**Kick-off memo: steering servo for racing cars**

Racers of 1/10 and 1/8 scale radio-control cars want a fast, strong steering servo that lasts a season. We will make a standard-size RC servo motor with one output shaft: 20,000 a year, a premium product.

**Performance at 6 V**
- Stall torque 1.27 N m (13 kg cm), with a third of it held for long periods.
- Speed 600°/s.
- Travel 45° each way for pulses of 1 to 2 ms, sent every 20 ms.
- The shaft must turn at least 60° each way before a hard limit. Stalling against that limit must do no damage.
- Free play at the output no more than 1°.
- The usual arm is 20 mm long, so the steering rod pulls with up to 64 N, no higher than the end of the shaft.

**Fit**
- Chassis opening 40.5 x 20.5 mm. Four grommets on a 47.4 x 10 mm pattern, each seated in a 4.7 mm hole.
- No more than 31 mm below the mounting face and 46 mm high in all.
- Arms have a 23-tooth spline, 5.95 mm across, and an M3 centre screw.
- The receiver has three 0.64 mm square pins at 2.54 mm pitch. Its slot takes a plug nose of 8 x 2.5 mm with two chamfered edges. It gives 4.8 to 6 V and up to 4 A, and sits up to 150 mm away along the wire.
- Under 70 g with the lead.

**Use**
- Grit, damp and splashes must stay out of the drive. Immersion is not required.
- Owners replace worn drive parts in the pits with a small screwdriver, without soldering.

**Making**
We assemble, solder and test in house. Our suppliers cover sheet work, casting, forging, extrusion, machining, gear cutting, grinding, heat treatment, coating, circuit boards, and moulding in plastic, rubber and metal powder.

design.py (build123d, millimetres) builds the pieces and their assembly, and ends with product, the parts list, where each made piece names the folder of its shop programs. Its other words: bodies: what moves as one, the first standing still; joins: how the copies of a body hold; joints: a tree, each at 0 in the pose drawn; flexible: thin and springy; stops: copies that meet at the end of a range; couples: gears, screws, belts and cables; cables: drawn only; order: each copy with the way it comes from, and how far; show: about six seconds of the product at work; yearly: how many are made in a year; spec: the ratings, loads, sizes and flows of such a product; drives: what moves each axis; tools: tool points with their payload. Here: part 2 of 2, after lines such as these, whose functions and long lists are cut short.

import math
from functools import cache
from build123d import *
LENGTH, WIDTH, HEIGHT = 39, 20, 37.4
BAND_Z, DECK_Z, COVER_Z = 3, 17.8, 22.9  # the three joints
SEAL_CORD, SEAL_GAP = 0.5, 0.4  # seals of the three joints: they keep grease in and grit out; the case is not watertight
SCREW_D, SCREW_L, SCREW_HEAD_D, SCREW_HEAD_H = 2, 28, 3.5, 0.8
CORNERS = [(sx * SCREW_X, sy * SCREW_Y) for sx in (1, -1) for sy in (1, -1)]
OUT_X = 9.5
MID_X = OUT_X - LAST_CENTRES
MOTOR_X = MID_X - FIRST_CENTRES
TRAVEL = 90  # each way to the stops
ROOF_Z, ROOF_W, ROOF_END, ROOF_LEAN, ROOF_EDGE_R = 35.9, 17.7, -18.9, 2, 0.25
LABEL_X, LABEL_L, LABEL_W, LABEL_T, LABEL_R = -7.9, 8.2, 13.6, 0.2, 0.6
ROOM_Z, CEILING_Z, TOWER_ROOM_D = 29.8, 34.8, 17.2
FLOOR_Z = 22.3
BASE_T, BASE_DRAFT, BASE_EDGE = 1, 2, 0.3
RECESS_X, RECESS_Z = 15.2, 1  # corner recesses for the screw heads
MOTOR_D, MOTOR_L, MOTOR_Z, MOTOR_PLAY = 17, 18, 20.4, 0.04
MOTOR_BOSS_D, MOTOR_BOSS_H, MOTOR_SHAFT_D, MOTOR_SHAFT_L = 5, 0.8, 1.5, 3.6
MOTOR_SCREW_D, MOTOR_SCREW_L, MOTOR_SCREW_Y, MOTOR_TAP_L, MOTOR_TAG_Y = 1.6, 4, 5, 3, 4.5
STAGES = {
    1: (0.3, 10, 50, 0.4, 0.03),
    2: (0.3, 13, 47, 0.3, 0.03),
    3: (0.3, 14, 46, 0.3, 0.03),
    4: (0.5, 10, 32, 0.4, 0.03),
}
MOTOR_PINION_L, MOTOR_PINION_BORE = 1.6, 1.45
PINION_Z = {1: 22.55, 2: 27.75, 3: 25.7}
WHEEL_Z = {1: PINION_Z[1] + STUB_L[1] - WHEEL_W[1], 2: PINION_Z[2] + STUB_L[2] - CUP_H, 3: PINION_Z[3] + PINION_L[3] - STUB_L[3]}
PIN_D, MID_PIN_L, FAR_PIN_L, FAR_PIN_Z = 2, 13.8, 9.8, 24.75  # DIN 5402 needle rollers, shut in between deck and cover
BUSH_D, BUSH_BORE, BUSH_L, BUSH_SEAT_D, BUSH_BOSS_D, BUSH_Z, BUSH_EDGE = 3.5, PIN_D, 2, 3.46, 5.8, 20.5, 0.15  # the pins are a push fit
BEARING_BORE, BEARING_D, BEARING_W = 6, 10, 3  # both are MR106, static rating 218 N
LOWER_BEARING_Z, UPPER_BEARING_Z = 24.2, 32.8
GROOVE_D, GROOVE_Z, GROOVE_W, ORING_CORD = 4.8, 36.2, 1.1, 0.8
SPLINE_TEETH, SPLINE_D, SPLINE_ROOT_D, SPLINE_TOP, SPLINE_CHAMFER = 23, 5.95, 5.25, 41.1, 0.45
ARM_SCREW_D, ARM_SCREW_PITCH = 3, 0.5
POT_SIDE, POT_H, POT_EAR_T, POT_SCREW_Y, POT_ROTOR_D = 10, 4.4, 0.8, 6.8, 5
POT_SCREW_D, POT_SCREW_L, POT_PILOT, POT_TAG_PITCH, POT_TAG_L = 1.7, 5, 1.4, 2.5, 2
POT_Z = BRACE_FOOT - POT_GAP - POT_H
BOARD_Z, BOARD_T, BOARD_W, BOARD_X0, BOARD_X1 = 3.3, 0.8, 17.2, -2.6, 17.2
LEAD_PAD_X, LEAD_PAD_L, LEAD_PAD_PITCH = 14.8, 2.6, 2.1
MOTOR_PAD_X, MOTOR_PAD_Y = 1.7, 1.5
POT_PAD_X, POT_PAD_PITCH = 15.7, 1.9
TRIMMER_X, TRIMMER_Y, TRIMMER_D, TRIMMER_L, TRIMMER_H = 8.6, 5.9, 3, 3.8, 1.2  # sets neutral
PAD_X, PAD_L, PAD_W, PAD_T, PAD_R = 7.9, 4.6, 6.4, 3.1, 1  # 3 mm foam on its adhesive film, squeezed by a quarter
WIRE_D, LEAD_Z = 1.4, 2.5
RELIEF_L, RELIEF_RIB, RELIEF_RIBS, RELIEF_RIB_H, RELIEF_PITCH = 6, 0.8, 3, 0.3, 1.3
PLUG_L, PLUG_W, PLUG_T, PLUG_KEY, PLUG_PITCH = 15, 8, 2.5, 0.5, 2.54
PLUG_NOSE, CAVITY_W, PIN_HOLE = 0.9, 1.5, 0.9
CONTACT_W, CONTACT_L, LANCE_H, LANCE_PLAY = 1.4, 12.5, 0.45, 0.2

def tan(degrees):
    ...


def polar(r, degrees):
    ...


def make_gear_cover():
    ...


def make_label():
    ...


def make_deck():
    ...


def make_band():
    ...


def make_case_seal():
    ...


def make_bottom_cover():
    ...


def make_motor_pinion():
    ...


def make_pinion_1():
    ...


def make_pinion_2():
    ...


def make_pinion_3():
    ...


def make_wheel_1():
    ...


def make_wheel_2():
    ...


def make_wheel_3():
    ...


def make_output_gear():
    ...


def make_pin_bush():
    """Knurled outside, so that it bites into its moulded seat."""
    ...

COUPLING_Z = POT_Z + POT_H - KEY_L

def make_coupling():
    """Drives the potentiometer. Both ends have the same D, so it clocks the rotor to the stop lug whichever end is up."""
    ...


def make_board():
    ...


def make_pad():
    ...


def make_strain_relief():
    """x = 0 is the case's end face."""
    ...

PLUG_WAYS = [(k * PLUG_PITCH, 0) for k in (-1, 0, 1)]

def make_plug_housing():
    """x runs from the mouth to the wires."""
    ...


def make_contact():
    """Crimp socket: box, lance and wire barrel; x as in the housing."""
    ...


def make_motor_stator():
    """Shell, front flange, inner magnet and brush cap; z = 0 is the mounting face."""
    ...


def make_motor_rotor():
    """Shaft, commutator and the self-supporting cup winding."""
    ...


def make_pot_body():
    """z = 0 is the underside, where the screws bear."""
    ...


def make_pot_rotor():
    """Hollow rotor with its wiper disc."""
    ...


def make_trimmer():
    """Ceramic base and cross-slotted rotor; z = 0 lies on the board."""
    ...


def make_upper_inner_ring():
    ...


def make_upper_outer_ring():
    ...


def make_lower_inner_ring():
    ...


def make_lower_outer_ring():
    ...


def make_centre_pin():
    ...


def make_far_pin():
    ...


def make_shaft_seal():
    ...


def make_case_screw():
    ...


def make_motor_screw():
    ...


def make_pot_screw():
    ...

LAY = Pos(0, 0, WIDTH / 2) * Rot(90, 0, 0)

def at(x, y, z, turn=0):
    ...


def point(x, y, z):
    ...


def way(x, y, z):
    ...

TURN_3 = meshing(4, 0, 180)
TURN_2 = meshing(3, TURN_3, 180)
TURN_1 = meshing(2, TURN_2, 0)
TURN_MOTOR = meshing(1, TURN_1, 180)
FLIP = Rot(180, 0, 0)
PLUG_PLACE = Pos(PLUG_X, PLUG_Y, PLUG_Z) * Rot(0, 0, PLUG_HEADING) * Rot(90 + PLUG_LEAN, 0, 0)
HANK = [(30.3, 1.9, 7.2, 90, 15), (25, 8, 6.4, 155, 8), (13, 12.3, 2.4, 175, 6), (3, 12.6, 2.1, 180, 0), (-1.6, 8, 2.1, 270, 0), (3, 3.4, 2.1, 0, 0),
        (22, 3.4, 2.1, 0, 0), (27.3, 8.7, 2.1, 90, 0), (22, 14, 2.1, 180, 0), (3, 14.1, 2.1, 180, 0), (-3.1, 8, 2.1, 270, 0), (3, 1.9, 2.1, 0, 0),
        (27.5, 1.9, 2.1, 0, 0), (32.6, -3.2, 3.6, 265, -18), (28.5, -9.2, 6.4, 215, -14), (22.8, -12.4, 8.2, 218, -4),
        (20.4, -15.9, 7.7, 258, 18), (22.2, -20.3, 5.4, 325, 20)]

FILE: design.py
if __name__ == "__main__":
    bush, contact, case_seal = make_pin_bush(), make_contact(), make_case_seal()
    case_screw, motor_screw, pot_screw = make_case_screw(), make_motor_screw(), make_pot_screw()
    assembly = Compound(children=[
        LAY * make_deck(),  # Deck-1
        LAY * make_gear_cover(),  # Gear cover-1
        at(0, 0, BAND_Z) * make_band(),  # Band-1
        LAY * make_bottom_cover(),  # Bottom cover-1
        at(LABEL_X, 0, ROOF_Z) * make_label(),  # Label-1
        *[at(0, 0, z + SEAL_GAP / 2) * case_seal for z in (COVER_Z, DECK_Z)],  # Case seal
        *[at(x, y, RECESS_Z) * FLIP * case_screw for x, y in CORNERS],  # Case screw
        at(MOTOR_X, 0, MOTOR_Z) * make_motor_stator(),  # Motor stator-1
        at(MOTOR_X, 0, MOTOR_Z) * make_motor_rotor(),  # Motor rotor-1
        *[at(MOTOR_X, y, FLOOR_Z) * motor_screw for y in (MOTOR_SCREW_Y, -MOTOR_SCREW_Y)],  # Motor screw
        at(MOTOR_X, 0, MOTOR_Z + MOTOR_SHAFT_L - MOTOR_PINION_L, TURN_MOTOR) * make_motor_pinion(),  # Motor pinion-1
        at(MID_X, 0, WHEEL_Z[1], TURN_1) * make_wheel_1(),  # First wheel-1
        at(MID_X, 0, PINION_Z[1], TURN_1) * make_pinion_1(),  # First pinion-1
        at(MOTOR_X, 0, WHEEL_Z[2], TURN_2) * make_wheel_2(),  # Second wheel-1
        at(MOTOR_X, 0, PINION_Z[2], TURN_2) * make_pinion_2(),  # Second pinion-1
        at(MID_X, 0, WHEEL_Z[3], TURN_3) * make_wheel_3(),  # Third wheel-1
        at(MID_X, 0, PINION_Z[3], TURN_3) * make_pinion_3(),  # Third pinion-1
        at(MID_X, 0, BUSH_Z) * make_centre_pin(),  # Centre pin-1
        at(MOTOR_X, 0, FAR_PIN_Z) * make_far_pin(),  # Far pin-1
        *[at(x, 0, z) * bush for x, z in ((MID_X, BUSH_Z), (MID_X, CEILING_Z - BUSH_L), (MOTOR_X, CEILING_Z - BUSH_L))],  # Pin bush
        at(OUT_X, 0, LOWER_BEARING_Z) * make_output_gear(),  # Output gear-1
        at(OUT_X, 0, UPPER_BEARING_Z) * make_upper_inner_ring(),  # Upper bearing inner-1
        at(OUT_X, 0, UPPER_BEARING_Z) * make_upper_outer_ring(),  # Upper bearing outer-1
        at(OUT_X, 0, LOWER_BEARING_Z) * make_lower_inner_ring(),  # Lower bearing inner-1
        at(OUT_X, 0, LOWER_BEARING_Z) * make_lower_outer_ring(),  # Lower bearing outer-1
        at(OUT_X, 0, GROOVE_Z + GROOVE_W / 2) * make_shaft_seal(),  # Shaft seal-1
        at(OUT_X, 0, COUPLING_Z) * make_coupling(),  # Coupling-1
        at(OUT_X, 0, POT_Z) * make_pot_body(),  # Potentiometer body-1
        at(OUT_X, 0, POT_Z) * make_pot_rotor(),  # Potentiometer rotor-1
        *[at(OUT_X, y, POT_Z) * FLIP * pot_screw for y in (POT_SCREW_Y, -POT_SCREW_Y)],  # Potentiometer screw
        at(0, 0, BOARD_Z) * make_board(),  # Board-1
        at(TRIMMER_X, TRIMMER_Y, BOARD_Z) * FLIP * make_trimmer(),  # Trimmer-1
        at(PAD_X, 0, BASE_T) * make_pad(),  # Pad-1
        at(LENGTH / 2, 0, LEAD_Z) * make_strain_relief(),  # Strain relief-1
        PLUG_PLACE * make_plug_housing(),  # Plug housing-1
        *[PLUG_PLACE * Pos(0, y, 0) * contact for y, _ in PLUG_WAYS],  # Contact
    ])

MOTOR = "coreless DC motor 17 x 18, 6 V 3.5 A stall, 19400 rpm, 10.5 mN m, knurled 1.5 shaft"
POT = "carbon potentiometer 1k5, 10 mm square, hollow rotor, 220 degrees"
BEARING = f"ball bearing MR106ZZ {BEARING_BORE} x {BEARING_D} x {BEARING_W}"
UP, DOWN = way(0, 0, 1), way(0, 0, -1)
STALL = 1.27  # N m, the rating at 6 V; the 3.2 A that pass lead and bridge give 9.6 mN m, x 190 x 0.8 = 1.46


def moulded(folder):
    return {"folder": folder, "material": "PA6-GF30", "finish": "#1d1d1f plastic"}


def steel(name, **more):
    return {"bought": name, "material": "steel", "finish": "steel", **more}


def shank(d, pitch, length):
    return [{"male": True, "d": d, "pitch": pitch, "from": [0, 0, 0], "to": [0, 0, -length]}]


def hinge(name, x, z, **more):
    return {"name": name, "type": "hinge", "on": "case", "moves": name, "at": point(x, 0, z), "axis": UP, **more}


def couple(stage, follows, drive, pinion, wheel):
    return {"follows": follows, "drive": drive, "ratio": -STAGES[stage][2] / STAGES[stage][1], "between": [pinion, wheel]}


def put(names, side=None, travel=15):
    step = {"put": names.split(", ")}
    return step | {"from": side, "travel": travel} if side else step


def wire(d, colour, stations):
    return {"d": d, "finish": colour + " plastic", "through": [["case", place, heading] for place, heading in stations]}


def pot_wire(k, colour):
    """One turn of slack: the wire reaches out of the band, so that the board is soldered on outside it."""
    r, x, z, lean = 2.6, 12, 9, 0.3
    loop = [(point(x + r * c, k * POT_TAG_PITCH + (n - 2) * lean, z + r * s), way(s, 0, -c)) for n, (c, s) in enumerate(((1, 0), (0, -1), (-1, 0), (0, 1)))]
    return wire(0.8, colour, [(point(OUT_X + POT_SIDE / 2 - 1, k * POT_TAG_PITCH, POT_Z - POT_TAG_L), DOWN), *loop,
                              (point(POT_PAD_X, k * POT_TAG_PITCH + 2 * lean, z - 0.5), DOWN), (point(POT_PAD_X, k * POT_PAD_PITCH, BOARD_Z + BOARD_T), DOWN)])


def motor_wire(side, colour):
    """A bight under the board, 10 longer than the straight way, lets the board lift out with the wire on."""
    d, r, z, turn_x = 1, 3, MOTOR_Z - MOTOR_L - 0.7, MOTOR_PAD_X + 0.3
    return wire(d, colour, [(point(MOTOR_X + 2.15, side * MOTOR_TAG_Y, z), way(1, 0, 0)), (point(turn_x, side * (MOTOR_PAD_Y + 2 * r), z), way(1, 0, 0)),
                            (point(turn_x + r, side * (MOTOR_PAD_Y + r), z + 0.4), way(0, -side, 0.2)), (point(MOTOR_PAD_X, side * MOTOR_PAD_Y, BOARD_Z - d / 2), way(-1, 0, 0))])


def lead_wire(k, colour):
    along, tip = way(1, 0, 0), LENGTH / 2 + RELIEF_L
    inside = [point(LEAD_PAD_X - LEAD_PAD_L / 3, k * LEAD_PAD_PITCH, BOARD_Z - WIRE_D / 2), point(BOARD_X1 + 0.2, k * WIRE_D, LEAD_Z), point(tip, k * WIRE_D, LEAD_Z)]
    pitches = [WIRE_D] * (len(HANK) - 2) + [(WIRE_D + PLUG_PITCH) / 2, PLUG_PITCH]
    hank = [([x, y, z + k * pitch], [*polar(1, heading), -tan(fall)]) for (x, y, z, heading, fall), pitch in zip(HANK, pitches)]
    plug = [(list((PLUG_PLACE * Pos(x, k * PLUG_PITCH, 0)).position), list(-Plane(PLUG_PLACE).x_dir)) for x in (PLUG_L, PLUG_NOSE + CONTACT_L)]
    return wire(WIRE_D, colour, [*[(place, along) for place in inside], *hank, *plug])


product = {
    "name": "Racing servo, 13 kg cm",
    "yearly": 20000,
    "pieces": {
        "Gear cover": moulded("gear_cover"),
        "Deck": moulded("deck"),
        "Bottom cover": moulded("bottom_cover"),
        "Band": {"folder": "band", "material": "aluminium 6063-T6", "finish": "#7f8e8c anodised aluminium"},
        "Label": {"folder": "label", "material": "PET", "finish": "#3a3634 plastic"},
        "Motor pinion": {"folder": "motor_pinion", "material": "brass C360", "finish": "brass"},
        "First wheel": {"folder": "wheel_1", "material": "brass C360", "finish": "brass"},
        "Second wheel": {"folder": "wheel_2", "material": "brass C360", "finish": "brass"},
        "Third wheel": {"folder": "wheel_3", "material": "case-hardening steel 16MnCr5", "finish": "steel"},
        "First pinion": {"folder": "pinion_1", "material": "case-hardening steel 16MnCr5", "finish": "steel"},
        "Second pinion": {"folder": "pinion_2", "material": "case-hardening steel 16MnCr5", "finish": "steel"},
        "Third pinion": {"folder": "pinion_3", "material": "case-hardening steel 16MnCr5", "finish": "steel"},
        "Output gear": {"folder": "output_gear", "material": "stainless steel 420", "finish": "stainless steel"},
        "Pin bush": {"folder": "pin_bush", "material": "brass C360", "finish": "brass"},
        "Coupling": {"folder": "coupling", "material": "acetal (POM)", "finish": "white plastic"},
        "Board": {"folder": "board", "material": "FR4", "finish": "green"},
        "Pad": {"folder": "pad", "material": "foam", "finish": "dark grey foam"},
        "Strain relief": {"folder": "strain_relief", "material": "rubber NBR", "finish": "black rubber"},
        "Plug housing": {"folder": "plug_housing", "material": "PA6", "finish": "#3f6fe0 plastic"},
        "Contact": {"bought": "crimp socket contact for 0.64 square pin, gold-plated, 5 A peak", "material": "phosphor bronze", "finish": "gold", "flexible": True},
        "Motor stator": steel(MOTOR, grams=15, threads=[{"male": False, "d": MOTOR_SCREW_D, "pitch": 0.35, "from": [0, y, 0], "to": [0, y, -MOTOR_TAP_L]} for y in (MOTOR_SCREW_Y, -MOTOR_SCREW_Y)]),
        "Motor rotor": {"bought": MOTOR, "material": "steel", "finish": "copper", "grams": 2},
        "Potentiometer body": {"bought": POT, "material": "PBT", "finish": "dark grey plastic", "grams": 0.9},
        "Potentiometer rotor": {"bought": POT, "material": "acetal", "finish": "white plastic", "grams": 0.1},
        "Trimmer": {"bought": "SMD trimmer 10k, Bourns TC33X, 3 x 3.8 x 1.2", "material": "ceramic", "finish": "steel", "grams": 0.04},
        "Upper bearing inner": steel(BEARING, grams=0.25),
        "Upper bearing outer": steel(BEARING, grams=0.5),
        "Lower bearing inner": steel(BEARING, grams=0.25),
        "Lower bearing outer": steel(BEARING, grams=0.5),
        "Centre pin": steel(f"hardened ground pin, needle roller DIN 5402 {PIN_D} x {MID_PIN_L}"),
        "Far pin": steel(f"hardened ground pin, needle roller DIN 5402 {PIN_D} x {FAR_PIN_L}"),
        "Shaft seal": {"bought": f"ORING {GROOVE_D}x{ORING_CORD}", "material": "rubber NBR", "finish": "black rubber"},
        "Case seal": {"bought": "O-ring NBR, cord 0.5, stretched round the case", "material": "rubber NBR", "finish": "black rubber"},
        "Case screw": steel(f"thread-forming screw {SCREW_D} x {SCREW_L}, low cross-recessed pan head JCIS 10-70", finish="zinc steel", threads=shank(SCREW_D, -0.6, SCREW_L)),
        "Motor screw": {"bought": f"ISO7045 M{MOTOR_SCREW_D}x{MOTOR_SCREW_L}"},
        "Potentiometer screw": {"bought": f"TAPPING {POT_SCREW_D}x{POT_SCREW_L}"},
    },
    "bodies": {
        "case": ["Deck-1"],
        "output": ["Output gear-1", "Upper bearing inner-1", "Lower bearing outer-1", "Shaft seal-1", "Coupling-1", "Potentiometer rotor-1"],
        "gear 3": ["Third pinion-1", "Third wheel-1"],
        "gear 2": ["Second pinion-1", "Second wheel-1"],
        "gear 1": ["First pinion-1", "First wheel-1"],
        "rotor": ["Motor rotor-1", "Motor pinion-1"],
    },
    "joins": [
        ["Motor pinion-1", "Motor rotor-1", "press"],
        ["First wheel-1", "First pinion-1", "press"],
        ["Second wheel-1", "Second pinion-1", "press"],
        ["Third wheel-1", "Third pinion-1", "press"],
        ["Far pin-1", "Deck-1", "press"],
        ["Pin bush-1", "Deck-1", "press"],
        ["Pin bush-2", "Gear cover-1", "press"],
        ["Pin bush-3", "Gear cover-1", "press"],
        *[[f"Motor screw-{n}", "Motor stator-1", "glue"] for n in (1, 2)],  # thread-locking compound
        ["Lower bearing outer-1", "Output gear-1", "press"],
        ["Trimmer-1", "Board-1", "solder"],
        ["Label-1", "Gear cover-1", "glue"],
        ["Pad-1", "Bottom cover-1", "glue"],
        *[[f"Contact-{n}", "Plug housing-1", "snap"] for n in (1, 2, 3)],
    ],
    "joints": [
        hinge("output", OUT_X, UPPER_BEARING_Z, range=[-TRAVEL, TRAVEL]),
        hinge("gear 3", MID_X, WHEEL_Z[3]),
        hinge("gear 2", MOTOR_X, PINION_Z[2] + 1),
        hinge("gear 1", MID_X, WHEEL_Z[1]),
        hinge("rotor", MOTOR_X, MOTOR_Z),
    ],
    "stops": [{"joint": "output", "at": end, "between": ["Output gear-1", "Gear cover-1"]} for end in (-TRAVEL, TRAVEL)],
    "couples": [
        couple(4, "gear 3", "output", "Third pinion-1", "Output gear-1"),
        couple(3, "gear 2", "gear 3", "Second pinion-1", "Third wheel-1"),
        couple(2, "gear 1", "gear 2", "First pinion-1", "Second wheel-1"),
        couple(1, "rotor", "gear 1", "Motor pinion-1", "First wheel-1"),
    ],
    "drives": [{"joint": "output", "by": ["Motor stator-1", "Motor rotor-1"], "rated": round(STALL / 3, 2), "peak": STALL, "speed": 600, "brake": False}],
    "tools": [{"on": "Output gear-1", "at": point(OUT_X, 0, SPLINE_TOP), "payload_kg": 6.5}],
    # Supply: one rail, 4.8 to 6 V and 3.2 A at stall, from the receiver by the red (+) and black (-) wires of the lead to pads J1.
    # The regulator U5 makes 3.3 V, 4 mA, from it for the amplifier and the potentiometer.
    # Command: pulses of 1 to 2 ms by the blue-green wire to J1, and through C1 to the comparator U1; no pulses, no drive.
    # Motor: MOSFET bridge Q1 to Q4, pads M1, red and black wires to the motor's tags.
    # A shunt in the bridge's ground lead caps the current at 3.5 A, and at 1 A once it has stayed above 1 A for 1 s.
    # Potentiometer: 3.3 V, wiper and ground at pads RV1, three wires to its tags; the motor is wired to close the error.
    # There is no brake, fan or stop button.
    "cables": [
        lead_wire(1, "black"), lead_wire(0, "#c8203c"), lead_wire(-1, "#2a8fa8"),
        motor_wire(1, "red"), motor_wire(-1, "black"),
        pot_wire(1, "red"), pot_wire(0, "white"), pot_wire(-1, "black"),
    ],
    # The gears are greased and the motor pasted as they go in. The potentiometer goes in with its wires on, and they hang out of the band.
    # They and the lead are soldered to the board outside the case; the motor's wires follow from the open base, once the board lies in its recess.
    # Neutral is then set at 1.5 ms on the trimmer RV2, which faces the open base, and the bottom cover goes on.
    "order": [
        put("Deck-1"),
        put("Pin bush-1, Far pin-1", UP),
        {"group": "gear 1", "steps": [put("First wheel-1"), put("First pinion-1", UP)]},
        {"put": ["@gear 1"], "path": [way(0, 0, 0.45), way(0, 22, 0)]},
        put("Centre pin-1", UP, 20),
        {"group": "motor", "steps": [put("Motor stator-1, Motor rotor-1"), put("Motor pinion-1", UP)]},
        put("@motor", DOWN),
        put("Motor screw-1, Motor screw-2", UP),
        put("Potentiometer body-1, Potentiometer rotor-1", DOWN),
        put("Potentiometer screw-1, Potentiometer screw-2", DOWN),
        put("Coupling-1", UP, 20),
        {"group": "gear 2", "steps": [put("Second wheel-1"), put("Second pinion-1", UP)]},
        put("@gear 2", UP),
        {"group": "output", "steps": [put("Output gear-1"), put("Lower bearing outer-1, Lower bearing inner-1", DOWN)]},
        put("@output", UP),
        {"group": "gear 3", "steps": [put("Third wheel-1"), put("Third pinion-1", DOWN)]},
        put("@gear 3", UP, 20),
        put("Upper bearing outer-1, Upper bearing inner-1", UP),
        put("Shaft seal-1", UP),
        {"group": "cover", "steps": [put("Gear cover-1"), put("Pin bush-2, Pin bush-3", DOWN), put("Case seal-1", DOWN)]},
        put("@cover", UP, 25),
        put("Case seal-2", DOWN),
        put("Band-1", DOWN, 20),
        {"group": "board", "steps": [put("Board-1"), put("Trimmer-1", DOWN)]},
        put("@board", DOWN),
        put("Strain relief-1", DOWN),
        {"group": "bottom", "steps": [put("Bottom cover-1"), put("Pad-1", UP)]},
        put("@bottom", DOWN),
        put("Case screw-1, Case screw-2, Case screw-3, Case screw-4", DOWN, 32),
        put("Label-1", UP),
        {"group": "plug", "steps": [put("Plug housing-1"), put("Contact-1, Contact-2, Contact-3", list(Plane(PLUG_PLACE).x_dir), 16)]},
        put("@plug", [0, 0, 1], 25),
    ],
    "show": [
        {"move": {"output": 45}, "seconds": 0.8}, {"move": {"output": -45}, "seconds": 1.2},
        {"move": {"output": 85}, "seconds": 1.5}, {"move": {"output": -85}, "seconds": 1.8}, {"move": {"output": 0}, "seconds": 1},
    ],
    "spec": {
        "grams": 60, "volts": 6, "mates": [["Output gear-1", f"M{ARM_SCREW_D}"]],
        "loads": [{"joint": "output", "newton_metres": STALL}, {"on": "Output gear-1", "newtons": 64, "way": way(0, 1, 0), "at": point(OUT_X, 0, SPLINE_TOP)}],
    },
}
